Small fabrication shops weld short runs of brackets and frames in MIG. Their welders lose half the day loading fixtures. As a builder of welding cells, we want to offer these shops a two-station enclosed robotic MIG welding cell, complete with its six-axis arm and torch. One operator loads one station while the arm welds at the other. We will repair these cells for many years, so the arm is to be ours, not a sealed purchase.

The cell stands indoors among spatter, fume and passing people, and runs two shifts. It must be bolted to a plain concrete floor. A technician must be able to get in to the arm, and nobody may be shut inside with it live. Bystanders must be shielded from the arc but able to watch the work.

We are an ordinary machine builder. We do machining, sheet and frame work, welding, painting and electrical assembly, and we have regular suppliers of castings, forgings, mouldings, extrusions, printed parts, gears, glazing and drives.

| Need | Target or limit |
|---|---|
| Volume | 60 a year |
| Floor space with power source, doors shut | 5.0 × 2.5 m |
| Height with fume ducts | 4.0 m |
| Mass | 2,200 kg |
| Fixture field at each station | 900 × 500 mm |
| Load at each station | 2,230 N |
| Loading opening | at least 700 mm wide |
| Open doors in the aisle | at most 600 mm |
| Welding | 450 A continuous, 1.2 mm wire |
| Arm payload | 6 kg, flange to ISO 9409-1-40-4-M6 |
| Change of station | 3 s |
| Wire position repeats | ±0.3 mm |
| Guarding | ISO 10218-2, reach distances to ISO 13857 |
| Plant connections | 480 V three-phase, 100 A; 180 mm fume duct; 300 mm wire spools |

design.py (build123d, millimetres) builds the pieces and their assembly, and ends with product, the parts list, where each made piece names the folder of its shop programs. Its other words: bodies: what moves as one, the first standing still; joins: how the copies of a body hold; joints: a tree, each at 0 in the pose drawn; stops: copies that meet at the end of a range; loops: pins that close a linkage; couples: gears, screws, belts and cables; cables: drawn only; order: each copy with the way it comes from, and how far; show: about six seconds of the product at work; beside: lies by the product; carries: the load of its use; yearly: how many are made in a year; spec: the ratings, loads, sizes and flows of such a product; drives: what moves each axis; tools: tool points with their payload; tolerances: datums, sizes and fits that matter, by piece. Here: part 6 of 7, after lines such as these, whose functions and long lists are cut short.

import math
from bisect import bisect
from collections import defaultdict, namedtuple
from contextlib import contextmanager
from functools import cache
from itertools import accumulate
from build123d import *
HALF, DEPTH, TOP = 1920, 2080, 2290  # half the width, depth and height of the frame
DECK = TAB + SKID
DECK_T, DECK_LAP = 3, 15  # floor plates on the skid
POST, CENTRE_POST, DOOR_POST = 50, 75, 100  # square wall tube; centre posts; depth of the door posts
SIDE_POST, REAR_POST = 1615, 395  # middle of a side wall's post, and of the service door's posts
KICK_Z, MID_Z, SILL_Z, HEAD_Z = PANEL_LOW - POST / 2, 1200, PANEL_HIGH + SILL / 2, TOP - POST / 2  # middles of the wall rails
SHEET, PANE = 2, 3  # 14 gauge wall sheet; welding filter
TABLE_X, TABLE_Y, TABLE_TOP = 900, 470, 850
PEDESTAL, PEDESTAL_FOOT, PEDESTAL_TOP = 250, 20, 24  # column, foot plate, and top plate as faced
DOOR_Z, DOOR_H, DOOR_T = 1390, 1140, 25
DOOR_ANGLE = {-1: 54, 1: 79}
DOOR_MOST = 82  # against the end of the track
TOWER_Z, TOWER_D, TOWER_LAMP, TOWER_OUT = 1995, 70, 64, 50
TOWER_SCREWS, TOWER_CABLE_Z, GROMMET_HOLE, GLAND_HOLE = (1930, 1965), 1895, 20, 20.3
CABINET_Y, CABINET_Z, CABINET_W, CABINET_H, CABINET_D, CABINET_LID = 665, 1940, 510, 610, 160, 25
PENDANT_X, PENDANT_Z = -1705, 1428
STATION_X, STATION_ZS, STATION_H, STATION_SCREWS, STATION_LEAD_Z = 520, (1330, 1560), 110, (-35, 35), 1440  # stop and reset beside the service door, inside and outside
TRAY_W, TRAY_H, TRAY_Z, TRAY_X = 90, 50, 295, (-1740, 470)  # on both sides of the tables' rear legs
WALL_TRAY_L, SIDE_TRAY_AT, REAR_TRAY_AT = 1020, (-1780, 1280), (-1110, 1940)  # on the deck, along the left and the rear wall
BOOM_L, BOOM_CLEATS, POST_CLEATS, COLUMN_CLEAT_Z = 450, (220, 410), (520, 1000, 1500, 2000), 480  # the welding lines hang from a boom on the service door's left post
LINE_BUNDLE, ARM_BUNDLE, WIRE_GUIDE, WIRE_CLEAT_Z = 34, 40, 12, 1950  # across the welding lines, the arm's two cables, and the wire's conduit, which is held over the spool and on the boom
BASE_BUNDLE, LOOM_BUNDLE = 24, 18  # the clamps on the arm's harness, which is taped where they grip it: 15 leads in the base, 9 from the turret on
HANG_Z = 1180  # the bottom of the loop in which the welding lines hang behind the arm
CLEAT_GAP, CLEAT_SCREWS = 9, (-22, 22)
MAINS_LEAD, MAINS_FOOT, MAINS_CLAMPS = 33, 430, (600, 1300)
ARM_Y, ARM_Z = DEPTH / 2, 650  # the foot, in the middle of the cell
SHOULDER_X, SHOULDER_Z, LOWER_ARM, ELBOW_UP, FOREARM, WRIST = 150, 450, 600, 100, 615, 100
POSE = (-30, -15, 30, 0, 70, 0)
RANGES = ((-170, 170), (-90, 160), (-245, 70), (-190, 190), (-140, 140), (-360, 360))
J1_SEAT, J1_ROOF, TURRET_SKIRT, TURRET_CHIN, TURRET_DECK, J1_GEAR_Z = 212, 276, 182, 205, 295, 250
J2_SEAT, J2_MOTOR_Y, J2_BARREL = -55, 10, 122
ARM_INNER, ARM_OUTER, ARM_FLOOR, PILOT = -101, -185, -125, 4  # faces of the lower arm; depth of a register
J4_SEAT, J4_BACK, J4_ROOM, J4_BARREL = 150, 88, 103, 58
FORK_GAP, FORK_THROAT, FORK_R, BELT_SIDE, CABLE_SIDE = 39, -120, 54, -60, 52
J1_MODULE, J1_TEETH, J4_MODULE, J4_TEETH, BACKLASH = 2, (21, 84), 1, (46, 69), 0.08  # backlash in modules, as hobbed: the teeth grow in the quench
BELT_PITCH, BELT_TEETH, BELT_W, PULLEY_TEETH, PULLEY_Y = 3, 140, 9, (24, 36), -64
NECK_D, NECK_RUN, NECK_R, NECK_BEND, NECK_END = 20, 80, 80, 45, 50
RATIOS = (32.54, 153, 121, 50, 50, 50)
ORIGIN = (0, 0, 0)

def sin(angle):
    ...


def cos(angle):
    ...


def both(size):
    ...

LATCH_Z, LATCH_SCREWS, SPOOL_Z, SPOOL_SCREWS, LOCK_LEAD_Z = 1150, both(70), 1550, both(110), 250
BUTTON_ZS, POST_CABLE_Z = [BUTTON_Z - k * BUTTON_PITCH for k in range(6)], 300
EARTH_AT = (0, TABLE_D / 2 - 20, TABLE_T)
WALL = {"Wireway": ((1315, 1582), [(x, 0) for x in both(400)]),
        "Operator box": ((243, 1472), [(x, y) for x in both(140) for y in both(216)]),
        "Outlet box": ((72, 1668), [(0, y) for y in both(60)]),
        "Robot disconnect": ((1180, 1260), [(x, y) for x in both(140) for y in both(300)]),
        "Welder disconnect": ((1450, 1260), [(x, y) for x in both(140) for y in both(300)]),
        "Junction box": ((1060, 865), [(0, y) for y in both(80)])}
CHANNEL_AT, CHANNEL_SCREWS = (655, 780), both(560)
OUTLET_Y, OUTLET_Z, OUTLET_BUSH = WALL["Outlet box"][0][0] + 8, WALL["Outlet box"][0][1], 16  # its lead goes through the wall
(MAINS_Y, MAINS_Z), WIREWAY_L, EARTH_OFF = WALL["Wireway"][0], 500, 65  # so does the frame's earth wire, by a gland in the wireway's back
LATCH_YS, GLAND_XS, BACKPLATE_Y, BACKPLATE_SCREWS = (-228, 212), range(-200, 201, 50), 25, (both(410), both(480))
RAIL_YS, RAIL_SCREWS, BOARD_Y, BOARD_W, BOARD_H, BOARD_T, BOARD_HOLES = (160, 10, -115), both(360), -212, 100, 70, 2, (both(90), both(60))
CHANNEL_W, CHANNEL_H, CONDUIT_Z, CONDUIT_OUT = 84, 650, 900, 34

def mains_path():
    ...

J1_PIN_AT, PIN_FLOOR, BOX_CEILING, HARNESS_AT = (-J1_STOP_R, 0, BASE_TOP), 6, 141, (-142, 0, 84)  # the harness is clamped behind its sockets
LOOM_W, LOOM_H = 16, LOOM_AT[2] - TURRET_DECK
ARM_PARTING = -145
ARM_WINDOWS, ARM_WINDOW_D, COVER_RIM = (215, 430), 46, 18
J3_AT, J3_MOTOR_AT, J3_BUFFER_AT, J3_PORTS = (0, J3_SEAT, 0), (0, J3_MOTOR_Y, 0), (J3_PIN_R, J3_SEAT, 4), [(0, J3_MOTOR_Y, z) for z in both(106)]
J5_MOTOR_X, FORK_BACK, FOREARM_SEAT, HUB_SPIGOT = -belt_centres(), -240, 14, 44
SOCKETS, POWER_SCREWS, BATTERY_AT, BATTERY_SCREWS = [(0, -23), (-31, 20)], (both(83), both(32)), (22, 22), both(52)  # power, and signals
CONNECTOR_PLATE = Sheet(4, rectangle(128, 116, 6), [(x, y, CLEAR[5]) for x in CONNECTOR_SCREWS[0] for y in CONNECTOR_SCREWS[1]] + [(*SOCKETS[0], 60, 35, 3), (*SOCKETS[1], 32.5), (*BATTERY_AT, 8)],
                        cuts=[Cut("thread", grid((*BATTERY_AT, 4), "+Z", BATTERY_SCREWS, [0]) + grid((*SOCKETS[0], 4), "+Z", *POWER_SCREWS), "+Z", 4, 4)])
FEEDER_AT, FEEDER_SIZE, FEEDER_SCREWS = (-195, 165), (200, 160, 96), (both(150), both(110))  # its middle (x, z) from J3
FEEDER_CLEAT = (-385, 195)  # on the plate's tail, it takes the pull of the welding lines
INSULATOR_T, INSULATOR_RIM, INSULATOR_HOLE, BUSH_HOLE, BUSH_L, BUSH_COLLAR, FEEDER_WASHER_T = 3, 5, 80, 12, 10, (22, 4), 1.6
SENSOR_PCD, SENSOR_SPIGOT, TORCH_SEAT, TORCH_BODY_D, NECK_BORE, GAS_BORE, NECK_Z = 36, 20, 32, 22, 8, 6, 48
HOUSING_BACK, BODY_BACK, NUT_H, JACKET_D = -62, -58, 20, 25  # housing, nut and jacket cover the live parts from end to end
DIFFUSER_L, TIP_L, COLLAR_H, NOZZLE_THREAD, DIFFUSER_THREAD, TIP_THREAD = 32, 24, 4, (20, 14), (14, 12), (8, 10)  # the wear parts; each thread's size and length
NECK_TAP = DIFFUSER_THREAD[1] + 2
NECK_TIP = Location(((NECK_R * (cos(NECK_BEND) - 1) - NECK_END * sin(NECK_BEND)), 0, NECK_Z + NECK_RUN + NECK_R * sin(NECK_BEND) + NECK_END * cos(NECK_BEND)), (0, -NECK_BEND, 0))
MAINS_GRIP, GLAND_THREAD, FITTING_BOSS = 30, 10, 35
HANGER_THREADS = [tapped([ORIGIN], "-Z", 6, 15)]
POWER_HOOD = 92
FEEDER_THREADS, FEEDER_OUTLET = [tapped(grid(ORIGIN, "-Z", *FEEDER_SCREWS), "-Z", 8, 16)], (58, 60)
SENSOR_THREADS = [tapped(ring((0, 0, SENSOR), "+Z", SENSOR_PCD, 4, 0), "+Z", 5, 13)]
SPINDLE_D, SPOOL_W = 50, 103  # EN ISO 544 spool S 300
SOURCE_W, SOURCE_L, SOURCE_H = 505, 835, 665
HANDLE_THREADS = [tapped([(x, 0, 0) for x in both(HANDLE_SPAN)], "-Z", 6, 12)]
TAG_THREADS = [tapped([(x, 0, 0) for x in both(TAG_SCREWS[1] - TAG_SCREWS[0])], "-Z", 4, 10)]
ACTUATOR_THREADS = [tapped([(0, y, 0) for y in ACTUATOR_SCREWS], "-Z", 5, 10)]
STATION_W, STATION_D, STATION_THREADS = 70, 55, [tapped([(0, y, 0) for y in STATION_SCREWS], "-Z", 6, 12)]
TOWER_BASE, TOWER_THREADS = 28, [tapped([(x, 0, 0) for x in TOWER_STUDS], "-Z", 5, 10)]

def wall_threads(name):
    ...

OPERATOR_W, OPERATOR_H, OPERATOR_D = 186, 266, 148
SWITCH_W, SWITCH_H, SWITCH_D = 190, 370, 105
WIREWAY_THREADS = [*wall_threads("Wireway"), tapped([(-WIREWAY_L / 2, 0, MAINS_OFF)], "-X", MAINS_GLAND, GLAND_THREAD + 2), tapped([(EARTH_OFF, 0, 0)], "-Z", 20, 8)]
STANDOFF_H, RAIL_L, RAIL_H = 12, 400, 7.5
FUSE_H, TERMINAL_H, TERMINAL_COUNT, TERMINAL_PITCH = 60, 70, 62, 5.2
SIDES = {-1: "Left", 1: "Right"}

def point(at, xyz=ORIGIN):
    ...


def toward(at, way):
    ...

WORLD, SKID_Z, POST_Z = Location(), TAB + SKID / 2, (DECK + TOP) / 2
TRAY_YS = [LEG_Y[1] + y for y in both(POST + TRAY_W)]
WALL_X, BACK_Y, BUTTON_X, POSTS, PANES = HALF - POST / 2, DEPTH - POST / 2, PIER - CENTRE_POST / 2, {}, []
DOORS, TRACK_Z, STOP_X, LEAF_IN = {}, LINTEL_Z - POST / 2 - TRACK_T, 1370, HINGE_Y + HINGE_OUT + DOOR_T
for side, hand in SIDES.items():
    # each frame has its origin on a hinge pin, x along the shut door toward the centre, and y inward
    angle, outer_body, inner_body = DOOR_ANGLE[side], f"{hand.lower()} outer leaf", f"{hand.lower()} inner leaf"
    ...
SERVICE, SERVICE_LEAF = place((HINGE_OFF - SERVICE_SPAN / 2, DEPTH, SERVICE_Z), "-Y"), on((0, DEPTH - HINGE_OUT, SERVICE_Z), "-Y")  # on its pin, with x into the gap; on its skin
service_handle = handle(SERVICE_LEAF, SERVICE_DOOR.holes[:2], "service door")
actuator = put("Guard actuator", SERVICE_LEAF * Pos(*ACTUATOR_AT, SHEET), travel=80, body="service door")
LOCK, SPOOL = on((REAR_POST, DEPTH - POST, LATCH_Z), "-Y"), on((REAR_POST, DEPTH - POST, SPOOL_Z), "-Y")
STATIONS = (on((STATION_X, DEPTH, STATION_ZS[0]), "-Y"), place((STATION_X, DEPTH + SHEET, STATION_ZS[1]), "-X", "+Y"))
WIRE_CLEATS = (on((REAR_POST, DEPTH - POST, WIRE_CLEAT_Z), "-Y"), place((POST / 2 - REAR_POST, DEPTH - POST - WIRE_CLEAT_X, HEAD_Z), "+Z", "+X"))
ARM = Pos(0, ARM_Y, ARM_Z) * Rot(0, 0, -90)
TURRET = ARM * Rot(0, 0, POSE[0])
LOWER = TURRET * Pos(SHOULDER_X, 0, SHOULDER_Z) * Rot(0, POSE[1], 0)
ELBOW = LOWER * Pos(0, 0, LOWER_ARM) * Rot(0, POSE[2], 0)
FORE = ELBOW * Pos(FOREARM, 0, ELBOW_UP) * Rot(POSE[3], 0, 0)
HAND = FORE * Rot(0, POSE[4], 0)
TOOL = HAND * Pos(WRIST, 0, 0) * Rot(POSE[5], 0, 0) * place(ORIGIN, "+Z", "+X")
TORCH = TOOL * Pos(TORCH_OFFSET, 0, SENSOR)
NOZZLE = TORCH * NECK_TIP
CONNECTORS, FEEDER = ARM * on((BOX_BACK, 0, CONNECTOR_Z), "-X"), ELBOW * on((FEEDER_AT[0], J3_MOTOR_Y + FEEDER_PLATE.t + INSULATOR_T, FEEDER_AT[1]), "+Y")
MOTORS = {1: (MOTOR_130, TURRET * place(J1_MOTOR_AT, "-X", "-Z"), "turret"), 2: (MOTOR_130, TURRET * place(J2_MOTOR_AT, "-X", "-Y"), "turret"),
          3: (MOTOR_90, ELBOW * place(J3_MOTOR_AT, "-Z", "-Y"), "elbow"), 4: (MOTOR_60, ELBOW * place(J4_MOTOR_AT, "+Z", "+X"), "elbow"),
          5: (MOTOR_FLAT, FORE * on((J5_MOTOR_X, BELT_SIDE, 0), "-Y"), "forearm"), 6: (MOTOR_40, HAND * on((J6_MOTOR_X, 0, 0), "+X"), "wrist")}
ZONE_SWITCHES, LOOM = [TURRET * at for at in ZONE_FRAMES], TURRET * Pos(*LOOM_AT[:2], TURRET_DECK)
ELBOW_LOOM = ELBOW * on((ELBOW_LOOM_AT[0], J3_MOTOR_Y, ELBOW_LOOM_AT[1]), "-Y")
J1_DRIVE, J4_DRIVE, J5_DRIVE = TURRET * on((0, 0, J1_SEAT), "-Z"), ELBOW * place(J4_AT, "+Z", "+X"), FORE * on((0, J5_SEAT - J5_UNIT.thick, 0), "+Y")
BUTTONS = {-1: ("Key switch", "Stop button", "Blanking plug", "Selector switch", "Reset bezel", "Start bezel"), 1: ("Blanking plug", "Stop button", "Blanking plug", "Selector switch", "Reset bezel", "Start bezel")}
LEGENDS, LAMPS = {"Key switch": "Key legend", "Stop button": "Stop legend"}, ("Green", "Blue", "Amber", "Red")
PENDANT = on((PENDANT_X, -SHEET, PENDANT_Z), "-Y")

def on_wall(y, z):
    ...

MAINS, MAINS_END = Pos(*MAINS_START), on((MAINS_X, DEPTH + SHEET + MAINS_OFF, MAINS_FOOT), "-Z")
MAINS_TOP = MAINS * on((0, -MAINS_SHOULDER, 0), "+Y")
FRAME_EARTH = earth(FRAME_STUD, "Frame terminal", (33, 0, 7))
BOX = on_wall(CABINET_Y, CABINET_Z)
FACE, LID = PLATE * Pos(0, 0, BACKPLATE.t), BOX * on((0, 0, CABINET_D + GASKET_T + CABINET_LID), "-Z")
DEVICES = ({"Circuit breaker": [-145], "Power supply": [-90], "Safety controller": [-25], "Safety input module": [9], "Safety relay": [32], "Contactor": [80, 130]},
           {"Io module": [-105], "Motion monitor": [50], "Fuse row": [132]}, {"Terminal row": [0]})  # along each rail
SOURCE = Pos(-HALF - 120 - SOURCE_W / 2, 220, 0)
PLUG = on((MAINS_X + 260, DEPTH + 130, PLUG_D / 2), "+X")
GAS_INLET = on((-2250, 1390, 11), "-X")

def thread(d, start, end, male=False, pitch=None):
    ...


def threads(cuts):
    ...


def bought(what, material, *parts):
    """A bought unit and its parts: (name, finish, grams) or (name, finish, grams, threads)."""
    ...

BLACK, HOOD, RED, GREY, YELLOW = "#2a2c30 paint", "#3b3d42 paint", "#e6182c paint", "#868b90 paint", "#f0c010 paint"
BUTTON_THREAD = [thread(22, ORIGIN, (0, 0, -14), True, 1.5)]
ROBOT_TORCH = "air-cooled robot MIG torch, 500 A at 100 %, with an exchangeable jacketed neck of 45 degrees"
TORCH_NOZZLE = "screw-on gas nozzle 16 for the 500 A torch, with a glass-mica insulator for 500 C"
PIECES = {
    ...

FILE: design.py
    **bought("tube cable lug M6 for 16 mm2 wire", "copper", ("Frame terminal", "copper", 8)),
    **bought("quick coupling for the shielding gas hose, with a check valve", "brass", ("Gas coupling", "brass", 110)),
    **bought("magnetic catch 60 x 18, 10 kg", "ABS", ("Door catch", "black plastic", 36)),
    **bought("modular heavy-duty connector size 10 B, socket and plug, 690 V: 6 contacts of 40 A, 20 of 16 A, 8 of 10 A and earth", "aluminium", ("Power socket", "#8a8f94 paint", 520)),
    **bought("keyed circular signal connector M32, socket and plug, 55 contacts, 60 V 3 A", "aluminium", ("Base socket", "aluminium", 160, [thread(32, ORIGIN, (0, 0, -22), True, 1.5)])),
    **bought("lock nut M32x1.5", "brass", ("Socket nut", "chrome", 15, [thread(32, ORIGIN, (0, 0, 5), pitch=1.5)])),
    **bought("inductive safety switch, 24 V, 2 channels, 4 mm range", "PBT-GF30", ("Zone switch", "yellow plastic", 25)),
    **bought("encoder backup battery box 6 V", "ABS", ("Battery box", "black plastic", 180)),
    **bought("four-roll wire feeder 42 V 150 W, 0.9 to 1.2 wire, with gas valve and tachometer", "aluminium", ("Wire feeder", "#5c1a1e paint", 7000, threads(FEEDER_THREADS))),
    **bought("torch collision sensor, 24 V, 2 contacts", "aluminium", ("Shock sensor", "black paint", 650, threads(SENSOR_THREADS))),
    **bought(ROBOT_TORCH, "PPS-GF40", ("Torch housing", "black plastic", 110), ("Neck nut", "black plastic", 60)),
    **bought(ROBOT_TORCH, "brass", ("Torch body", "brass", 300)),
    **bought(ROBOT_TORCH, "copper", ("Torch neck", "copper", 440, [thread(DIFFUSER_THREAD[0], point(NECK_TIP), point(NECK_TIP, (0, 0, -NECK_TAP)))])),
    **bought(ROBOT_TORCH, "silicone", ("Neck jacket", "black rubber", 70)),
    **bought("screw-in gas diffuser M14 x 1 for the 500 A torch", "brass", ("Gas diffuser", "brass", 55, [
        thread(DIFFUSER_THREAD[0], ORIGIN, (0, 0, -DIFFUSER_THREAD[1]), True), thread(NOZZLE_THREAD[0], (0, 0, COLLAR_H), (0, 0, COLLAR_H + NOZZLE_THREAD[1] - 2), True),
        thread(TIP_THREAD[0], (0, 0, DIFFUSER_L), (0, 0, DIFFUSER_L - TIP_THREAD[1]))])),
    **bought("heavy-duty contact tip M8 for 1.2 wire", "copper", ("Contact tip", "copper", 16, [thread(TIP_THREAD[0], ORIGIN, (0, 0, -TIP_THREAD[1]), True)])),
    **bought(TORCH_NOZZLE, "copper", ("Gas nozzle", "copper", 90)),
    **bought(TORCH_NOZZLE, "glass", ("Nozzle insulator", "white plastic", 10, [thread(NOZZLE_THREAD[0], (0, 0, COLLAR_H), (0, 0, COLLAR_H + NOZZLE_THREAD[1] - 2))])),
    **bought("braked spindle for a 300 wire spool", "PA6", ("Spool spindle", "black plastic", 700, [thread(SPINDLE_D, (0, 0, 26 + SPOOL_W), (0, 0, 42 + SPOOL_W), True, 3)])),
    **bought("spool nut M50x3", "PA6", ("Spool nut", "red plastic", 40, [thread(SPINDLE_D, ORIGIN, (0, 0, 14), pitch=3)])),
    **bought("spool S 300 of 1.2 welding wire, 15 kg", "steel", ("Wire spool", "copper", 15800)),
    **bought("pulsed MIG power source, 450 A at 100 %, 480 V three-phase, fan cooled, with robot interface and two-channel shutdown input", "steel", ("Power source", "#7d4248 paint", 124000), ("Power source front", "#55575b paint", 6000)),
    **bought("cable lug 120 mm2, M12", "copper", ("Earth lug", "copper", 75)),
    **bought("upright toggle clamp, 2.2 kN", "steel", ("Toggle clamp", "zinc steel", 380)),
    "Workpiece": {"bought": "tee of 6 mm flat steel, tacked", "material": "steel", "finish": "steel", "grams": 1640, "prop": True},
    **bought("weld-on continuous hinge 56 x 2, 1100 long", "steel", ("Door hinge pin leaf", BLACK, 640), ("Door hinge leaf", BLACK, 560)),
    **bought("weld-on continuous hinge 56 x 2, 2000 long", "steel", ("Service hinge pin leaf", BLACK, 1160), ("Service hinge leaf", BLACK, 1020)),
    **bought("continuous hinge 56 x 2, 560 long, drilled", "steel", ("Cabinet hinge pin leaf", GREY, 330), ("Cabinet hinge leaf", GREY, 290)),
    **bought("bridge handle, 140 centres, M6 bushes", "PA6-GF30", ("Door handle", "#46484c plastic", 90, threads(HANDLE_THREADS))),
    **bought("stud track roller KR 16", "steel", ("Door follower", "steel", 19, [thread(6, (0, 0, -8), (0, 0, -16), True)])),
    **bought("coded actuator for a door safety switch", "PBT-GF30", ("Door tag", "red plastic", 30, threads(TAG_THREADS))),
    **bought("coded door safety switch, 24 V, 2 channels", "PBT-GF30", ("Door switch", "red plastic", 60)),
    **bought("magnetic guard lock, 24 V, 500 N, 2 channels, with an escape button", "aluminium", ("Guard lock", "red paint", 900), ("Guard release", "red plastic", 30)),
    **bought("armature plate with coded tag for the magnetic guard lock, passive", "steel", ("Guard actuator", "zinc steel", 260, threads(ACTUATOR_THREADS))),
    **bought("pack of slotted shims 24 x 24 for M6, 0.5 each, as many as fill the gap", "steel", ("Shim", "zinc steel", 7)),
    **bought("spiral duct roof collar 180, 13 degrees", "galvanised steel", ("Duct collar", "zinc steel", 1400)),
    **bought("duct riser 180 with elbow and branch", "galvanised steel", ("Left riser", "zinc steel", 3300)),
    **bought("duct riser 180 with capped tee", "galvanised steel", ("Right riser", "zinc steel", 3200)),
    **bought("duct 180 with clamp bands", "galvanised steel", ("Duct run", "zinc steel", 7600)),
    **bought("emergency stop button 22 mm, 2 NC, 24 V", "PA6", ("Stop button", "red plastic", 70, BUTTON_THREAD)),
    **bought("yellow backing ring for a stop button", "PVC", ("Stop legend", "yellow plastic", 3)),

    **bought("guarded push button 22 mm, 1 NO, 24 V", "PA6", ("Start bezel", "chrome", 70, BUTTON_THREAD), ("Start button", "#2f9e6e plastic", 8)),
    **bought("flush push button 22 mm, 1 NO, 24 V", "PA6", ("Reset bezel", "chrome", 55, BUTTON_THREAD), ("Reset button", "black plastic", 4)),
    **bought("control station 24 V with an emergency stop button, 2 NC, and a reset button, 1 NO", "PC", ("Service station", "yellow plastic", 240, threads(STATION_THREADS)),
             ("Station stop", "red plastic", 30), ("Station reset", "#27357f plastic", 8)),
    **bought("selector switch 22 mm, 2 positions, 24 V", "PA6", ("Selector switch", "#b8bbc0 plastic", 65, BUTTON_THREAD)),
    **bought("key switch 22 mm, 2 positions, 24 V", "PA6", ("Key switch", "chrome", 90, BUTTON_THREAD)),
    **bought("legend plate for a 22 mm switch", "PVC", ("Key legend", "yellow plastic", 4)),
    **bought("blanking plug 22 mm", "PA6", ("Blanking plug", "#55575b plastic", 9, BUTTON_THREAD)),
    **bought("ring nut M22x1.5", "PA6", ("Button nut", "black plastic", 3, [thread(22, ORIGIN, (0, 0, 6), pitch=1.5)])),
    **bought("light tower 70 mm, 4 LED lamps, 24 V 4 W", "PC", ("Tower base", "black plastic", 90, threads(TOWER_THREADS)), ("Tower cap", "#7a2430 plastic", 25),
             *((f"{name} lamp", f"{colour} plastic", 70) for name, colour in zip(LAMPS, ("#1f7d55", "#27357f", "#d9661f", "#a3202e")))),
    **bought("teach pendant, 24 V, with enabling switch and stop button", "ABS", ("Teach pendant", "#4a4c50 plastic", 1050), ("Pendant keypad", "#c4ccd2 plastic", 90), ("Pendant screen", "#4c5550 plastic", 80), ("Pendant stop", "red plastic", 20)),
    **bought("robot operator box, 480 V, with breaker, two-channel mode key and stop button", "steel", ("Operator box", "#55565a paint", 4800, threads(wall_threads("Operator box"))),
             ("Operator panel", "#d8d8b4 paint", 600), ("Operator stop", "red plastic", 60), ("Operator breaker", "black plastic", 400)),
    **bought("switch box with a toggle switch, 24 V 10 A", "aluminium", ("Outlet box", GREY, 350, threads(wall_threads("Outlet box")))),
    **bought("fused disconnect switch 600 V 30 A", "steel", ("Robot disconnect", GREY, 5200, threads(wall_threads("Robot disconnect"))), ("Robot disconnect handle", "red plastic", 90)),
    **bought("fused disconnect switch 600 V 60 A", "steel", ("Welder disconnect", GREY, 5800, threads(wall_threads("Welder disconnect"))), ("Welder disconnect handle", "red plastic", 90)),
    **bought("mains plug IEC 60309, 480 V 100 A, three phases and earth", "PA6", ("Mains plug", "red plastic", 1300)),
    **bought("wireway 100 x 100 x 500 with two nipples", "steel", ("Wireway", GREY, 2900, threads(WIREWAY_THREADS))),
    **bought("junction box with terminals, 600 V", "steel", ("Junction box", BLACK, 800, threads(wall_threads("Junction box")))),
    **bought("foam gasket strip 12 x 3", "foam", ("Cabinet gasket", "black rubber", 14)),
    **bought("enclosure door clamp", "steel", ("Cabinet clamp", "steel", 70)),
    **bought("weld-on padlock hasp", "steel", ("Cabinet hasp", GREY, 60)),
    **bought("weld-on standoff M6 x 12", "steel", ("Backplate standoff", "steel", 16, [thread(6, ORIGIN, (0, 0, STANDOFF_H))])),
    **bought("spacer 6 x 3.2 x 8", "PA6", ("Board spacer", "white plastic", 0.2)),
    **bought("rubber grommet for a 20 hole in 2 sheet", "rubber", ("Grommet", "black rubber", 2)),
    **bought("rubber grommet for a 20 hole in 3 sheet", "rubber", ("Post grommet", "black rubber", 2)),
    **bought(f"cushioned cable clamp {BASE_BUNDLE} on a stand-off stem M6", "steel", ("Harness clamp", "zinc steel", 120, threads(HANGER_THREADS))),
    **bought("cable sleeve 46 x 40 x 10", "rubber", ("Harness sleeve", "black rubber", 5)),
    **bought("rubber grommet for a 46 hole in 3 sheet", "rubber", ("Harness grommet", "black rubber", 8)),
    **bought("push-in plug for a 46 hole", "rubber", ("Core plug", "black rubber", 8)),
    **bought(f"cushioned cable clamp {LOOM_BUNDLE} on a stand-off foot", "steel", ("Loom clamp", "zinc steel", 60)),
    **bought("spacer sleeve 12 x 7 x 44", "steel", ("Transom sleeve", "steel", 26)),
    **bought("mounting rail EN 60715 TH 35-7.5, 400 long", "steel", ("Din rail", "zinc steel", 135)),
    **bought("clip-on power supply 480 V to 24 V, 10 A, 240 W", "aluminium", ("Power supply", "aluminium", 900)),
    **bought("clip-on programmable safety controller 24 V, PL e, 20 safe inputs, 4 test pulses, 4 safe outputs of 2 A, safe bus", "PA6", ("Safety controller", "yellow plastic", 240)),
    **bought("clip-on input module 24 V for the safety controller, 16 safe inputs", "PA6", ("Safety input module", "yellow plastic", 110)),
    **bought("clip-on safety relay module 24 V for the safety controller, 4 force-guided contacts", "PA6", ("Safety relay", "yellow plastic", 190)),
    **bought("clip-on safe motion monitor 24 V for a six-axis arm, PL d: Cartesian zones, axis limits and speeds, safe bus", "PA6", ("Motion monitor", "yellow plastic", 390)),
    **bought("clip-on contactor 600 V 40 A, coil 24 V, with mirror contact", "PA6", ("Contactor", "grey plastic", 480)),
    **bought("clip-on circuit breaker, 2 poles, 6 A", "PA6", ("Circuit breaker", "white plastic", 240)),
    **bought("clip-on fieldbus module 24 V, 16 inputs and 16 outputs", "PA6", ("Io module", "grey plastic", 260)),
    **bought("clip-on fuse terminals 24 V, 10 with 5 x 20 fuses of 1 to 4 A", "PA6", ("Fuse row", "black plastic", 190)),
    **bought("clip-on terminals: 56 double-level of 2.5 mm2 for 112 potentials, and 6 earth terminals", "PA6", ("Terminal row", "grey plastic", 760)),
}

# ================================================================ joints and drives
AXES = (("cell", "turret", TURRET, (0, 0, J1_SEAT), "+Z"), ("turret", "lower arm", LOWER, (0, J2_SEAT, 0), "+Y"), ("lower arm", "elbow", ELBOW, J3_AT, "+Y"),
        ("elbow", "forearm", FORE, (J4_SEAT - FOREARM, 0, 0), "+X"), ("forearm", "wrist", HAND, ORIGIN, "+Y"), ("wrist", "flange", TOOL, ORIGIN, "+Z"))
RATINGS = ((470, 1000, 150), (550, 1400, 160), (167, 410, 170), (39, 95, 400), (25, 56, 400), (12, 34, 500))  # rated and peak N m, degrees a second
INPUT_SHAFTS = {1: J1_DRIVE, 4: J4_DRIVE, 5: J5_DRIVE * Rot(180, 0, 0)}
SERVICE_MOST = 176


def hinge_joint(name, parent, child, frame, at=ORIGIN, way="+Z", **words):
    return {"name": name, "type": "hinge", "on": parent, "moves": child, "at": point(frame, at), "axis": toward(frame, way), **words}


# The ranges are the arm's own; in the cell the controller's limits keep it off the tables, the barrier and the walls.
JOINTS = [hinge_joint(f"J{k}", *axis, range=[end - pose for end in ends]) for k, (axis, ends, pose) in enumerate(zip(AXES, RANGES, POSE), 1)]
JOINTS += [hinge_joint(f"J{k} input", MOTORS[k][2], f"J{k} input", at) for k, at in INPUT_SHAFTS.items()]
JOINTS += [hinge_joint(f"J{k} rotor", body, f"J{k} rotor", at) for k, (kind, at, body) in MOTORS.items()]
# The doors swing freely by hand; shut, a bay door is kept by its magnetic catch and the service door by its guard lock
STOPS, LOOPS = [], []
for side, hand in SIDES.items():
    door, name, ends = DOORS[side], hand.lower(), [-DOOR_ANGLE[side], DOOR_MOST - DOOR_ANGLE[side]]
    JOINTS += [hinge_joint(f"{name} door", "cell", f"{name} outer leaf", door["post"], way="-Z", range=ends, holds_by="hand"), hinge_joint(f"{name} fold", f"{name} outer leaf", f"{name} inner leaf", door["knuckle"])]
    STOPS += [{"joint": f"{name} door", "at": end, "between": door[key]} for end, key in zip(ends, ("shut", "open"))]
    LOOPS.append({"between": ["cell", f"{name} inner leaf"], "type": "slot", "at": door["roller"], "axis": [0, 0, 1], "along": [1, 0, 0]})
JOINTS.append(hinge_joint("service door", "cell", "service door", SERVICE, range=[0, SERVICE_MOST], holds_by="hand"))
STOPS += [{"joint": "service door", "at": 0, "between": [actuator, "Guard lock-1"]}, {"joint": "service door", "at": SERVICE_MOST, "between": [service_handle, "Rear panel-1"]}]
COUPLES = [
    {"follows": "J1 input", "drive": "J1", "ratio": RATIOS[0], "between": ["J1 reducer input-1", "J1 reducer case-1"], "unit": True},
    {"follows": "J1 rotor", "drive": "J1 input", "ratio": -J1_TEETH[1] / J1_TEETH[0], "between": ["J1 pinion-1", "J1 gear-1"]},
    {"follows": "J2 rotor", "drive": "J2", "ratio": -RATIOS[1], "between": ["J2 input gear-1", "J2 reducer output-1"], "unit": True},
    {"follows": "J3 rotor", "drive": "J3", "ratio": RATIOS[2], "between": ["J3 input gear-1", "J3 reducer output-1"], "unit": True},
    {"follows": "J4 input", "drive": "J4", "ratio": -RATIOS[3], "between": ["J4 reducer input-1", "J4 reducer output-1"], "unit": True},
    {"follows": "J4 rotor", "drive": "J4 input", "ratio": -J4_TEETH[1] / J4_TEETH[0], "between": ["J4 pinion-1", "J4 gear-1"]},
    {"follows": "J5 input", "drive": "J5", "ratio": RATIOS[4], "between": ["J5 reducer input-1", "J5 reducer output-1"], "unit": True},
    {"follows": "J5 rotor", "drive": "J5 input", "ratio": PULLEY_TEETH[1] / PULLEY_TEETH[0], "between": ["Motor pulley-1", "Reducer pulley-1"], "belt": "J5 belt-1"},
    {"follows": "J6 rotor", "drive": "J6", "ratio": -RATIOS[5], "between": ["J6 input gear-1", "J6 reducer output-1"], "unit": True},
]

# ================================================================ cables
# Supply rails
#   480 V three-phase, from the plant's 100 A fuses by the mains plug, 35 mm2 for 90 C, in steel conduit on the outside of the walls: the wireway, which feeds the two disconnects and nothing else.
#   480 V three-phase, 30 A, 6 mm2, from the robot disconnect: the cabinet's two contactors in series, then the operator box, the controller (in its own cabinet, left out) and its six-channel amplifier.
#   480 V two-phase, 6 A, from the line side of the first contactor through the breaker: the power supply, 24 V 10 A. The robot disconnect thus makes the whole cabinet dead.
#   24 V leaves the power supply only by the fuse row: 4 A for the safety controller, its modules and the contactors' coils; 4 A by the link cable (1 mm2) for the controller's logic; 2 A each for fieldbus module
#     and interface board; 1 A each for motion monitor, left post, right post, guard lock with service stations, switch box, and the arm's zone switches and shock sensor (0.25 mm2, on 3 A contacts).
#   480 V three-phase, 60 A, 16 mm2, from the welder disconnect through the junction box: the power source, 38 V 450 A by electrode and return cables of 120 mm2 to the 500 A torch, 42 V 5 A to the feeder.
#   6 V from the battery box: backup of the six pulse coders.
# Drivers and inputs
#   J1, J2 (27 A peak, on 40 A contacts), J3 (13 A), J4 (8 A), J5, J6 (3 A, all on 16 A contacts): one amplifier channel and one 24 V brake output each, by the power socket and a power cable.
#   Pulse coders: the controller's serial inputs, by the signal socket and a coder cable each. Both channels of all six go on by the link cable's safe bus to the motion monitor.
#   Feeder motor and gas valve: the power source's feeder drive, by the control cable.
#   Power source: the orange interface cable brings it the controller's arc start, wire speed and voltage, and two contacts of the safety relay for its shutdown input.
#   Start buttons, selectors and the switch box: inputs of the fieldbus module, which the link cable joins to the controller. Light towers: the interface board's eight lamp drivers.
#   Protective earth: 16 mm2 from the wireway to the frame's stud, and from the cabinet's earth terminals to its body and its door; each link of the arm has it by the earth core of its motors' power cables.
#   Terminals: 35 safe inputs, 4 test pulses, 10 fused feeds, 10 commons, 16 lamp lines, 8 welder lines, 8 bus lines, 5 plain inputs and the lock's magnet take 97 of the 112 potentials.
# Safety controller and its input module: each channel has an input of its own, 35 of 36
#   Two channels each: six stop buttons (both posts and both service stations; operator box and pendant by the link cable), enabling switch and mode key (link cable), two door switches (post cables),
#     guard lock (lock cable), two zone switches and shock sensor (signal socket). One each: four reset buttons, the left post's key switch and the two contactors' mirror contacts.
#   Outputs: one for each contactor, which cut the amplifier and drop the brakes; one for the lock's magnet; the safety relay shuts down arc, wire and gas. Any stop button takes all three away.
#   Automatic needs the service door locked, the shock sensor straight, and for each bay its door shut or else both its zone switch and the motion monitor's zone made.
#     A zone switch sees its cam while J1 lies 30 to 70 degrees toward the other station. The monitor works out the pose from all six axes: wrist and torch must stay 350 past the middle,
#     and elbow and feeder may cross the middle only behind the J1 axis and by 300. Both bounds lie 880 from the front edge of the open bay's table (ISO 13857: 850); braking ways are added to them.
#     Higher than 1250, where a hand could come over the flash barrier, wrist and torch must also stay 850 from that edge's inner corner in a straight line.
#   Teach, by the mode key: the enabling switch stands for doors, lock and zones, the monitor holds the torch to 250 mm/s, and the arc stays shut down.
#     Only then does the key switch bridge the shock sensor, so that the arm can be jogged clear after a crash.
#   Nothing re-arms by itself: after a stop, a change of mode or a broken zone, a reset button must be pressed and let go. Once the service door has been open,
#     it takes the inside station's reset, the door shut and locked, and the outside station's reset, in this order and within 10 s.
#   In either mode the monitor holds J1 to J3 to 30 degrees a second over the last 30 degrees before a hard stop. With the torch on, J5 is kept over -60 degrees and J6 within 140, for its cable.
CABLES, SOCKET_BACK, SOCKET_FRONT = [], CONNECTOR_PLATE.t - 22, CONNECTOR_PLATE.t + 58


def cable(d, *spots, finish="black rubber"):
    """Each spot is (body, frame, point, direction) or, in the cell, (point, direction)."""
    spots = [spot if len(spot) == 4 else ("cell", WORLD, *spot) for spot in spots]
    CABLES.append({"d": d, "finish": finish, "through": [[body, point(frame, at), toward(frame, way)] for body, frame, at, way in spots]})


def socket(axis, coder):
    """Where a cable enters a motor: its power socket, or its pulse coder's."""
    kind, at, body = MOTORS[axis]
    if coder:
        return body, at, (min(0.78 * kind.side, 86) / 2 + 8, 0, -kind.length - kind.coder / 2), "-X"
    return body, at, (0.66 * kind.side, 0, 4 + 0.15 * kind.side - 0.68 * kind.length), "-X"


def in_bundle(spots, offset):
    """One cable's own way in a bundle: its offset from the middle turns with each bend."""
    own, last = [], None
    for body, frame, at, way in spots:
        way = Vector(toward(frame, way)).normalized()
        if last and last.cross(way).length > 1e-6:
            offset = offset.rotate(Axis(ORIGIN, last.cross(way)), last.get_angle(way))
        own.append((body, WORLD, tuple(Vector(point(frame, at)) + offset), tuple(way)))
        last = way
    return own


# From its clamp behind the sockets the harness hangs in a loop down the pedestal's column, and rises freely through the J1 pipe: 1400 of it take J1's twist, 120 degrees a metre.
LOOP_R, LOOP_Z = 45, -425
# The leads lie tight against each other in the clamps. In the base: power and coder cable of J1 to J6, two zone switches, shock sensor; from the turret on: J3 to J6, shock sensor.
BASE_LAY = ((-1.8, 1), (5, -8.1), (-1.5, -7.9), (3.2, -3.4), (-7.7, -3.6), (8.4, -4.5), (-8.6, 2.8), (9.5, 0.4), (-5.8, 7.5), (8, 5.1), (-1.3, 6.9), (1.3, 9.9), (2.5, 5.5), (5.1, 8.6), (4.6, 1.4))
LOOM_LAY = ((-0.6, -0.3), (3.1, -5.7), (5.9, -0.9), (4.7, 4.5), (0.1, 6.5), (-4.7, 4.5), (-6.3, 0.1), (-5.8, -3.9), (-1.8, -6.2))


def from_base(start, lay, a, b):
    """From the back of a socket through the clamp and the loop, and up its own lane in the J1 pipe."""
    x, y, z = HARNESS_AT[0], lay[1], HARNESS_AT[2] - lay[0]
    fixed = [((x - 10, y, z), "+X"), ((x + 14, y, z), "+X"), ((-70 - a, b, 26), "-Z"), ((-2 * LOOP_R - a, b, LOOP_Z), "-Z"), ((-LOOP_R, b, LOOP_Z - LOOP_R - a), "+X"), ((a, b, LOOP_Z), "+Z")]
    return [("cell", CONNECTORS, (*start, SOCKET_BACK), "-Z"), *(("cell", ARM, at, way) for at, way in fixed), ("turret", ARM, (a, b, 306), "+Z")]


# The harness for J3 to J6 swings round from its clamp onto the J2 axis, climbs inside the lower arm, and hangs in a service loop up to its clamp behind the elbow.
HARNESS = [*(("turret", LOOM, (0, -y, LOOM_H), "-Y") for y in both(LOOM_W)), ("turret", TURRET, (8, -190, 330), (0.15, -1, 0)), ("turret", TURRET, (75, -280, 388), (0.75, 0, 0.65)),
           ("lower arm", LOWER, (0, ARM_OUTER - 6, 0), "+Y"), ("lower arm", LOWER, (0, ARM_PARTING - 5, 45), "+Z"), ("lower arm", LOWER, (0, ARM_PARTING, ARM_WINDOWS[1] - 45), "+Z"),
           ("lower arm", LOWER, (0, -108, ARM_WINDOWS[1]), "+Y"), ("lower arm", LOWER, (-60, -50, ARM_WINDOWS[1] - 5), (-1, 0.1, -0.1)), ("lower arm", LOWER, (-235, -45, 480), (0, 0.1, 1)),
           *(("elbow", ELBOW_LOOM, (0, y, LOOM_H), "+Y") for y in both(LOOM_W))]
CLIMBS = [in_bundle(HARNESS, Vector(toward(TURRET, (u, 0, v)))) for u, v in LOOM_LAY]
for axis, (kind, motor_at, motor_body) in MOTORS.items():
    for coder in (0, 1):
        lane, s = 30 * axis - 105 if coder else 285 - 30 * axis, 2 * coder - 1
        pin = (SOCKETS[1][0] + 10 * cos(60 * axis), SOCKETS[1][1] + 10 * sin(60 * axis)) if coder else (SOCKETS[0][0] + 9 * (axis - 3.5), SOCKETS[0][1])
        spots, climb = from_base(pin, BASE_LAY[2 * (axis - 1) + coder], 16 * cos(lane), 16 * sin(lane)), CLIMBS[2 * (axis - 3) + coder] if axis > 2 else []
        y, z = 3.6 * s, 3.6 * (1 if axis == 5 else -1)
        inside = [("elbow", ELBOW, (-20, y - 20, ELBOW_UP + z), (1, 0.3, 0)), ("elbow", ELBOW, (J4_BACK - 10, y, ELBOW_UP + z), "+X"), ("forearm", ELBOW, (J4_BACK + 120, y, ELBOW_UP + z), "+X")]
        spots += {
            1: [("turret", TURRET, (-12, 70, 380 + 30 * coder), "+Y"), ("turret", TURRET, (-110, 115, 384 + 80 * coder), "-X"), ("turret", TURRET, (-245 + 30 * coder, 48, 384 + 97 * coder), "-Y"), socket(1, coder)],
            2: [("turret", TURRET, (0, 55 + 60 * coder, 400 + 20 * coder), (0, 0.7, 0.7)), socket(2, coder)],
            3: [*climb, ("elbow", ELBOW, (-108, -40 - 7 * coder, 86), "+X"), ("elbow", ELBOW, (7 * coder - 63, 8, 84), "+Y"), ("elbow", ELBOW, (7 * coder - 63, 55, 38), (0, 0.2 + 0.5 * coder, -1)),
                ("elbow", ELBOW, (7 * coder - 63, 78 + 62 * coder, -62), (0, 0.1 + 0.4 * coder, -1)), ("elbow", ELBOW, (-31, 83 + 76 * coder, -94), "+X"), socket(3, coder)],
            4: [*climb, ("elbow", ELBOW, (-75 - 15 * coder, -48, 150), (0.2, 0, 1)), ("elbow", ELBOW, (-10 - 50 * coder, -28, 240 - 12 * coder), (0.7, 0.7, 0)), socket(4, coder)],
            5: [*climb, *inside, ("forearm", motor_at, (-25.9, 6, -78.5) if coder else (-32.5, 6, -56), "+X")],
            6: [*climb, *inside, ("forearm", FORE, (J5_MOTOR_X - 50, 30, 5 * s), (1, 0.3, 0)), ("forearm", FORE, (J5_MOTOR_X + 2, 44, 5 * s), (0.7, 0.7, 0)), ("forearm", FORE, (J5_MOTOR_X + 45, CABLE_SIDE + 8, 5 * s), "+X"),
                ("forearm", FORE, (-18, CABLE_SIDE + 8, 5 * s), "+X"), ("wrist", FORE, (0, 40, 5 * s), "-Y"), ("wrist", FORE, (0, 22.5, 5 * s), "-Y")]}[axis]
        cable((8, 8, 7, 6, 5, 4)[axis - 1] if not coder else 5 - (axis == 6), *spots)
for s, at, lay in zip((1, -1), ZONE_SWITCHES, BASE_LAY[-3:]):
    cable(4, *from_base((SOCKETS[1][0] + 3 * s, SOCKETS[1][1]), lay, -3, 3 * s), ("turret", at, (0, 20, 50), "+Y"), ("turret", at, (0, 56, 28), "-Z"), ("turret", at, (0, 27, 6), "-Y"))
cable(3, ("cell", CONNECTORS, (*BATTERY_AT, CONNECTOR_PLATE.t), "-Z"), ("cell", CONNECTORS, (-5, 24, -45), "-X"), ("cell", CONNECTORS, (SOCKETS[1][0], SOCKETS[1][1] + 4, SOCKET_BACK), "+Z"))


def hanging_loop(inside):
    """From the boom down behind the arm, and round toward the feeder; inside is a lead's way in from the outermost."""
    return [((inside - REAR_POST, 1400, 1990), "-Z"), ((inside + 20 - REAR_POST, 1430, 1600), (0.15, 0.12, -1)), ((-50, 1590, HANG_Z + inside), (1, 0.4, 0))]


# the torch cable carries current, gas and wire; the wire's liner goes on through the neck to the contact tip; the shock sensor's lead comes up in the harness, and runs beside it
FEEDER_FRONT, FEEDER_BACK = FEEDER_SIZE[0] / 2, -FEEDER_SIZE[0] / 2
cable(24, ("elbow", FEEDER, (FEEDER_FRONT + 30, *FEEDER_OUTLET), "+X"), ("elbow", ELBOW, (190, 105, 165), (0.9, 0, 0.4)), ("forearm", FORE, (-120, 40, 320), (1, -0.3, 0)), ("flange", TORCH, (0, 0, BODY_BACK), "+Z"))
cable(4, ("flange", TORCH, (0, 0, BODY_BACK), "+Z"), ("flange", TORCH, (0, 0, NECK_Z + NECK_RUN), "+Z"), ("flange", NOZZLE, (0, 0, -NECK_END), "+Z"), ("flange", NOZZLE, (0, 0, DIFFUSER_L - TIP_THREAD[1]), "+Z"), finish="steel")
cable(5, *from_base((SOCKETS[1][0], SOCKETS[1][1] - 4), BASE_LAY[-1], 4, 0), *CLIMBS[-1], ("elbow", ELBOW, (-85, -62, 160), (0.3, 0, 1)), ("elbow", ELBOW, (50, -50, 265), (1, 0.3, 0)),
      ("forearm", FORE, (-120, 58, 330), (1, -0.3, 0)), ("flange", TOOL, (50, 70, -30), (-0.6, 0, 0.8)), ("flange", TOOL, (0, 33, 20), "-Y"))
# the wire's conduit goes from the spool over the doorway to the boom, and hangs beside the welding lines in a loop that lets J1 to J3 go to their ends
held = [[("cell", at, (0, y, CLEAT_GAP + WIRE_GUIDE / 2 + 0.2), "+Y") for y in both(60)] for at in WIRE_CLEATS]
cable(WIRE_GUIDE, ("cell", SPOOL, (135, 0, 26 + SPOOL_W / 2), "+Y"), *held[0], ((100, 1995, HEAD_Z), "-X"), *held[1], *hanging_loop(45),
      ("elbow", FEEDER, (FEEDER_BACK - 380, 260, 0), (0, -1, 0.2)), ("elbow", FEEDER, (FEEDER_BACK - 14, *FEEDER_OUTLET), "+X"), finish="#2b4fa0 plastic")
# Weld cable and control cable from the power source, and gas hose from its coupling: in the wall trays, up the post's cleats and along the boom.
# From the boom to the cleat behind the feeder they hang in a free loop, which is longer than the way to the feeder in any pose.
LINE_OFF, TRAY_FLOOR, RUN_Y, RUN_Z = CLEAT_GAP + LINE_BUNDLE / 2, DECK + DECK_T + SHEET, 1330, 250
LINE_X, LINE_Y, LINE_Z, RISE_Y, BOOM_Z = SIDE_TRAY_AT[0] + 15, REAR_TRAY_AT[1] - 15, TRAY_FLOOR + LINE_BUNDLE / 2, DEPTH - POST - LINE_OFF, TOP - POST - LINE_OFF
TAIL_X, TAIL_Y, TAIL_Z = FEEDER_CLEAT[0] - FEEDER_AT[0], FEEDER_AT[1] - FEEDER_CLEAT[1], LINE_OFF - INSULATOR_T
LINES = [*(("cell", WORLD, at, way) for at, way in (
    ((LINE_X, 1640, LINE_Z), "+Y"), ((LINE_X, LINE_Y - 145, LINE_Z), "+Y"), ((LINE_X + 145, LINE_Y, LINE_Z), "+X"), ((-640, LINE_Y, LINE_Z), "+X"), ((-REAR_POST, RISE_Y, POST_CLEATS[0] - 60), "+Z"),
    ((-REAR_POST, RISE_Y, BOOM_Z - 150), "+Z"), ((-REAR_POST, RISE_Y - 150, BOOM_Z), "-Y"), ((-REAR_POST, DEPTH - POST - BOOM_L, BOOM_Z), "-Y"), *hanging_loop(0))),
    ("elbow", FEEDER, (TAIL_X - 290, 190, -60), (0, -1, 0.2)), ("elbow", FEEDER, (TAIL_X - 30, TAIL_Y, TAIL_Z), "+X"), ("elbow", FEEDER, (TAIL_X + 12, TAIL_Y, TAIL_Z), "+X")]
for k, (d, start, way, lane) in enumerate(((20, point(SOURCE, (130, -22, 110)), "-Y", (-6, 0, 0)), (12, point(SOURCE, (150, SOURCE_L, 300)), "+Y", (10, 0, 0)), (9, point(GAS_INLET), "+X", (5, 0, 10)))):
    front, bundled = [((-2090, 120, 110), "+X"), ((-2000, 230, 60), "+Y"), ((-2000, 1100, 60), "+Y")] * (k == 0), in_bundle(LINES, Vector(lane))
    fan = (FEEDER.inverse() * Pos(*bundled[-1][2])).position - (0, TAIL_Y, TAIL_Z)
    cable(d, (start, way), *front, ((-1880, RUN_Y + 30 * k, RUN_Z), (1, 0.4, 0)), *bundled, ("elbow", FEEDER, (FEEDER_BACK, TAIL_Y + 1.6 * fan.Y, TAIL_Z + 8 + 1.6 * fan.Z), "+X"))
# return cables, in the rear tray to each table
for k, side in enumerate(SIDES):
    lug, y, z = (side * TABLE_X, TABLE_Y + EARTH_AT[1] + 64, TABLE_TOP + 11), TRAY_YS[1] - 20 * side, TRAY_Z + SHEET + 10
    cable(20, (point(SOURCE, (-130, -22, 110)), "-Y"), ((-2250, 70 - 25 * k, 12), "+X"), ((-1965, 230, 12 + 22 * k), "+Y"), ((-1975, y - 230, 110), (0, 1, 0.7)), ((-1860, y, z + 2), "+X"), ((min(lug[0] - 400, TRAY_X[1]), y, z + 0.5), "+X"),
          ((lug[0] - 40, lug[1] + 70, 520), (0.3, 0.3, 1)), ((lug[0], lug[1] + 110, lug[2] - 130), "+Z"), (lug, "-Y"))
# mains: from the plug through the steel conduit to the wireway over the disconnects; by the flexible conduit and the channel to the contactors, and on to the operator box; through the junction box to the power source
OUT_X, EARTH_WIRE = -HALF - SHEET, "#8fb22a plastic"
cable(MAINS_LEAD, ("cell", MAINS_TOP, (0, 0, -GLAND_THREAD), "+Z"), *(("cell", MAINS, tuple(edge @ t), tuple(edge % t)) for edge in mains_path().order_edges() for t in (0.5, 1)),
      ("cell", MAINS_END, (0, 0, 70), "+Z"), (point(PLUG), "+X"))
cable(22, (point(on_wall(*WALL["Robot disconnect"][0]), (SWITCH_W / 2 + 19, -140, 30)), "-Y"), ((OUT_X - 30, 975, 1030), "-Z"), ((OUT_X - CONDUIT_OUT, 880, CONDUIT_Z), "-Y"), ((OUT_X - CONDUIT_OUT, CHANNEL_AT[0] + CHANNEL_W / 2 + 2, CONDUIT_Z), "-Y"), finish="grey plastic")
cable(8, ((OUT_X - 8, MAINS_Y - EARTH_OFF, MAINS_Z), "+X"), ((-HALF + 26, MAINS_Y - EARTH_OFF, MAINS_Z), "+X"), ((OUT_X + 72, MAINS_Y - EARTH_OFF, MAINS_Z - 70), "-Z"), ((OUT_X + 62, MAINS_Y - 45, MID_Z + 70), "-Z"), FRAME_EARTH, finish=EARTH_WIRE)
cable(24, ((OUT_X - 30, 1450, 1260 - SWITCH_H / 2), "-Z"), ((OUT_X - 30, 1300, 880), "-Y"), ((OUT_X - 30, 1115, 865), "-Y"))
cable(24, (point(on_wall(*WALL["Junction box"][0]), (0, -77, 30)), "-Z"), ((OUT_X - 70, 1230, 520), (-0.4, 0.7, -0.6)), ((OUT_X - 220, 1290, 450), "-X"), (point(SOURCE, (20, SOURCE_L, 450)), "-Y"))
BREAKER_X, SUPPLY_X, SAFETY_X, INPUT_X, RELAY_X, *CONTACTOR_XS, MODULE_X, MONITOR_X, FUSE_X, _ = (x for devices in DEVICES for xs in devices.values() for x in xs)
(ROW, MIDDLE_ROW, LOW_ROW), OPERATOR = RAIL_YS, on_wall(*WALL["Operator box"][0])
(TERMINALS, TERMINALS_TOP), TERMINALS_END = (LOW_ROW + y for y in both(TERMINAL_H)), TERMINAL_COUNT * TERMINAL_PITCH / 2


def gland(k, way):
    """Through one of the cabinet's glands: "+Y" into the cabinet, or "-Y" out of it."""
    return [("cell", BOX, (GLAND_XS[k], y - CABINET_H / 2, 40), way) for y in ((-26, 20) if way == "+Y" else (20, -26))]


cable(13, ((OUT_X - CONDUIT_OUT, CHANNEL_AT[0] + CHANNEL_W / 2 + 2, CONDUIT_Z), "-Y"), ((OUT_X - CONDUIT_OUT, CHANNEL_AT[0] + CHANNEL_W / 2 - 6, CONDUIT_Z), "-Y"), ((OUT_X - 38, CHANNEL_AT[0] - 20, CONDUIT_Z + 60), "+Z"), ((OUT_X - 38, CHANNEL_AT[0] - 20, 1120), "+Z"),
      *gland(1, "+Y"), ("cell", FACE, (-190, TERMINALS, 62), "+Y"), ("cell", FACE, (-190, ROW + 40, 55), "+Y"), ("cell", FACE, (-135, ROW + 98, 55), "+X"), ("cell", FACE, (CONTACTOR_XS[0] - 55, ROW + 98, 55), "+X"), ("cell", FACE, (CONTACTOR_XS[0], ROW + 42.5, 55), "-Y"))
cable(13, ("cell", FACE, (CONTACTOR_XS[1], ROW + 42.5, 55), "+Y"), ("cell", FACE, (CONTACTOR_XS[1] + 50, ROW + 94, 55), "+X"), ("cell", FACE, (CONTACTOR_XS[1] + 100, ROW + 42.5, 55), "-Y"), ("cell", FACE, (200, TERMINALS, 62), "-Y"), *gland(7, "-Y"),
      ((OUT_X - 55, 505, 1360), "-Z"), ((OUT_X - 90, 400, 1235), "-Y"), ("cell", OPERATOR, (-60, -OPERATOR_H / 2, 110), "+Y"))
# the link cable to the operator box, and the interface cable to the power source
cable(10, ("cell", FACE, (150, TERMINALS, 20), "-Y"), *gland(8, "-Y"), ("cell", OPERATOR, (-OPERATOR_W / 2, 20, 40), "+X"))
cable(10, ("cell", FACE, (-150, TERMINALS, 20), "-Y"), *gland(0, "-Y"), ((-2025, 785, 1420), (-0.1, -0.1, -1)), ((-2030, 830, 1240), (0, 0.4, -1)), ((-2035, 960, 970), (0, 0.5, -1)),
      ((-2085, 1170, 650), (-0.2, 0, -1)), (point(SOURCE, (190, SOURCE_L, 560)), "-Y"), finish="orange plastic")
# the pendant's cable hangs to the floor, and goes round the corner to the operator box
cable(10, ("cell", PENDANT, (-52, -170, 22), "-Y"), ((PENDANT_X - 110, -30, 700), (-0.1, 0, -1)), ((PENDANT_X - 175, -60, 120), (-0.3, -0.1, -0.9)), ((-2010, 20, 90), (-0.2, 0.9, 0.3)), ((OUT_X - 62, 560, 420), "+Z"), ((OUT_X - 62, 560, 1100), "+Z"),
      (point(on_wall(*WALL["Operator box"][0]), (-55, -OPERATOR_H / 2, 70)), "+Z"))
# from the cabinet's terminals down the channel and through the wall: by the wall trays and inside the service door's frame to the inside station; by the front tray to the arm's base and each button post; to the switch box
# the two cables to the arm's base pass through the controller, whose cabinet is left out
UNDER_Z, LEAD_X, LEAD_Y, CLEAT_X = 330, SIDE_TRAY_AT[0] - 28, REAR_TRAY_AT[1] + 28, -PEDESTAL / 2 - CLEAT_GAP - ARM_BUNDLE / 2


def in_tray(d, lane, end):
    return [((x, TRAY_YS[0] + lane, TRAY_Z + SHEET + d / 2 + 0.5), "+X") for x in (TRAY_X[0], end)]

def by_pedestal(up):
    """Over the rear tray and through the cleat on the column."""
    return [((-215, 745, 410 + up), (0.55, 0.75, 0.35)), *(((CLEAT_X, ARM_Y + y, COLUMN_CLEAT_Z + up), "+Y") for y in both(160))]


def to_post(side, lane):
    x = side * BUTTON_X
    return [*in_tray(10, lane, x - 200), ((x - 50, 600, 385), (0.6, -0.8, 0)), ((x, 400, UNDER_Z), "-Y"), ((x, CENTRE_POST, POST_CABLE_Z), "-Y"), ((x - side * 8, 40, POST_CABLE_Z + 45), "+Z"),
            ((x - side * 14, 40, DOOR_Z - DOOR_H / 2), "+Z"), ((x, 40, BUTTON_ZS[-1] - 11), "+Z")]


LOCK_LEAD = [((-1780, 735, 250), (0.1, 0.55, -0.8)), ((LEAD_X, 900, TRAY_FLOOR + 6), "+Y"), ((LEAD_X, LEAD_Y - 160, TRAY_FLOOR + 6), "+Y"), ((LEAD_X + 160, LEAD_Y, TRAY_FLOOR + 6), "+X"), ((-640, LEAD_Y, TRAY_FLOOR + 6), "+X"),
             ((-REAR_POST - 35, BACK_Y, LOCK_LEAD_Z), "+X"), ((-REAR_POST, BACK_Y, LOCK_LEAD_Z + 35), "+Z"), ((-REAR_POST, BACK_Y, HEAD_Z - 35), "+Z"), ((35 - REAR_POST, BACK_Y, HEAD_Z), "+X"),
             ((REAR_POST - 35, BACK_Y, HEAD_Z), "+X"), ((REAR_POST, BACK_Y, HEAD_Z - 35), "-Z"), ((REAR_POST, BACK_Y, STATION_ZS[0] + 35), "-Z"), ((REAR_POST + 35, BACK_Y, STATION_ZS[0]), "+X"),
             ((STATION_X - STATION_W / 2, BACK_Y, STATION_ZS[0]), "+X")]
for k, (d, ends) in enumerate((
        (10, LOCK_LEAD),
        (12, [*in_tray(12, 30, -420), *by_pedestal(13), ((-95, 1465, 600), (0.5, 0, 0.87)), (point(CONNECTORS, (*SOCKETS[1], SOCKET_FRONT)), "-Y")]),
        (10, to_post(1, 14)), (10, to_post(-1, 0)),
        (7, [((-1800, 400, 400), (-0.1, -0.8, 0.6)), ((-1850, OUTLET_Y, 900), "+Z"), ((-1850, OUTLET_Y, OUTLET_Z - 60), "+Z"), ((OUT_X + 10, OUTLET_Y, OUTLET_Z), "-X")]))):
    x, y = GLAND_XS[k + 2], CHANNEL_AT[0] + 30 - 15 * k
    cable(d, ("cell", FACE, (x, TERMINALS, 35), "-Y"), ("cell", FACE, (x, BOARD_Y - BOARD_H / 2, 35), "-Y"), *gland(k + 2, "-Y"), ((OUT_X - 20, y, CHANNEL_AT[1] + 340), "-Z"), ((OUT_X - 20, y, CHANNEL_AT[1] - 350), "-Z"),
          ((-1840, y, UNDER_Z), "+X"), *ends)
cable(26, ("cell", OPERATOR, (-70, -OPERATOR_H / 2, 30), "-Y"), ((OUT_X - 26, 585, 1000), "-Z"), ((OUT_X - 26, 585, 420), "-Z"), ((-1850, 605, UNDER_Z - 20), (1, 0.3, 0)), *in_tray(26, -24, -420), *by_pedestal(-6),
      ((-75, 1510, 615), (0.5, 0, 0.87)), (point(CONNECTORS, (*SOCKETS[0], CONNECTOR_PLATE.t + POWER_HOOD)), "-Y"))
# from the inside station on to the outside one, and to the guard lock
cable(6, ("cell", STATIONS[0], (0, STATION_H / 2, 28), "+Y"), ((STATION_X, DEPTH, STATION_LEAD_Z), "+Y"), ("cell", STATIONS[1], (0, -STATION_H / 2, 28), "+Y"))
cable(7, ("cell", STATIONS[0], (-15, -STATION_H / 2, 40), "-Y"), ((470, DEPTH - POST - 14, MID_Z + 15), (-0.4, 0, -1)), ("cell", LOCK, (20, 0, 14), "-X"))
# up each centre post from button to button, and on to its light tower and its door's switch
for side in SIDES:
    x, wired = side * BUTTON_X, [z for name, z in zip(BUTTONS[side], BUTTON_ZS) if name != "Blanking plug"]
    for high, low in zip(wired, wired[1:]):
        cable(8, ((x, 40, low + 11), "+Z"), ((x, 40, high - 11), "+Z"))
    cable(6, ((x, 30, wired[0] + 11), "+Z"), ((x, 30, TOWER_CABLE_Z - 30), "+Z"), ((x, 0, TOWER_CABLE_Z), "-Y"), ((x, -TOWER_OUT, TOWER_SCREWS[1] - 10), "+Z"), ((x, -TOWER_OUT, TOWER_Z), "+Z"))
    cable(5, ((x, 44, wired[0] + 11), "+Z"), ((x, 44, TOWER_Z - 35), "+Z"), ((x, CENTRE_POST, TOWER_Z), "+Y"), ((x + side * 35, CENTRE_POST + 30, TOWER_Z - 20), (side, 0, -0.5)), ("cell", DOORS[side]["switch"], (-side * 40, 0, 9), (side, 0, 0)))


def wire(d, colour, *spots):
    """On the cabinet's backplate; each spot is (x, y, z, direction)."""
    cable(d, *(("cell", FACE, spot[:3], spot[3]) for spot in spots), finish=f"{colour} plastic")


# in the cabinet: the three phases from contactor to contactor; then, each lead with all its cores, line side to breaker, breaker to power supply, its 24 V to the fuses and its 0 V to the terminals, and the ten fused feeds
for x, z in ((-12, 40), (0, 50), (12, 60)):
    wire(5, "black", (CONTACTOR_XS[0] + x, ROW - 42.5, z, "-Y"), (sum(CONTACTOR_XS) / 2 + x, ROW - 70, z, "+X"), (CONTACTOR_XS[1] + x, ROW - 42.5, z, "+Y"))
wire(7, "black", (CONTACTOR_XS[0] - 12, ROW + 42.5, 14, "+Y"), (-40, ROW + 105, 14, "-X"), (BREAKER_X, ROW + 42.5, 14, "-Y"))
wire(5, "black", (BREAKER_X - 8, ROW - 42.5, 30, "-Y"), (SUPPLY_X - 38, ROW - 88, 30, "+X"), (SUPPLY_X - 14, ROW - 62, 30, "+Y"))
wire(4, "red", (SUPPLY_X + 14, ROW - 62, 14, "-Y"), (SUPPLY_X + 34, ROW - 82, 14, "+X"), (FUSE_X - 58, ROW - 82, 14, "+X"), (FUSE_X - 20, MIDDLE_ROW + FUSE_H / 2, 14, "-Y"))
wire(4, "blue", (SUPPLY_X, ROW - 62, 24, "-Y"), (SUPPLY_X + 22, ROW - 84, 24, "+X"), (SUPPLY_X + 49, ROW - 110, 24, "-Y"), (SUPPLY_X + 49, TERMINALS_TOP, 24, "-Y"))
wire(8, "red", (FUSE_X, MIDDLE_ROW - FUSE_H / 2, 24, "-Y"), (FUSE_X, TERMINALS_TOP, 24, "-Y"))
# the safety controller's supply, inputs and outputs, its module's inputs and its relay's contacts; coil and mirror contact of each contactor; the monitor's supply and bus, and its link to the safety controller
for d, start, end in ((10, SAFETY_X, SAFETY_X), (8, INPUT_X - 17, INPUT_X), (5, RELAY_X - 26, RELAY_X)):
    wire(d, "yellow", (start, TERMINALS_TOP, 30, "+Y"), (start, MIDDLE_ROW + 45, 30, "+Y"), (end, ROW - 50, 30, "+Y"))
for k, contactor in enumerate(CONTACTOR_XS):
    x, z = SAFETY_X + 10 - 20 * k, 28 + 10 * k
    wire(5, "blue", (x, ROW + 50, z, "+Y"), ((x + contactor) / 2, ROW + 92, z, "+X"), (contactor, ROW + 42.5, z, "-Y"))
wire(6, "#6a3d9a", (MONITOR_X, TERMINALS_TOP, 26, "+Y"), (MONITOR_X, MIDDLE_ROW - 50, 26, "+Y"))
wire(4, "#6a3d9a", (MONITOR_X - 24, MIDDLE_ROW + 50, 60, "+Y"), (SAFETY_X + 14, ROW - 50, 60, "+Y"))
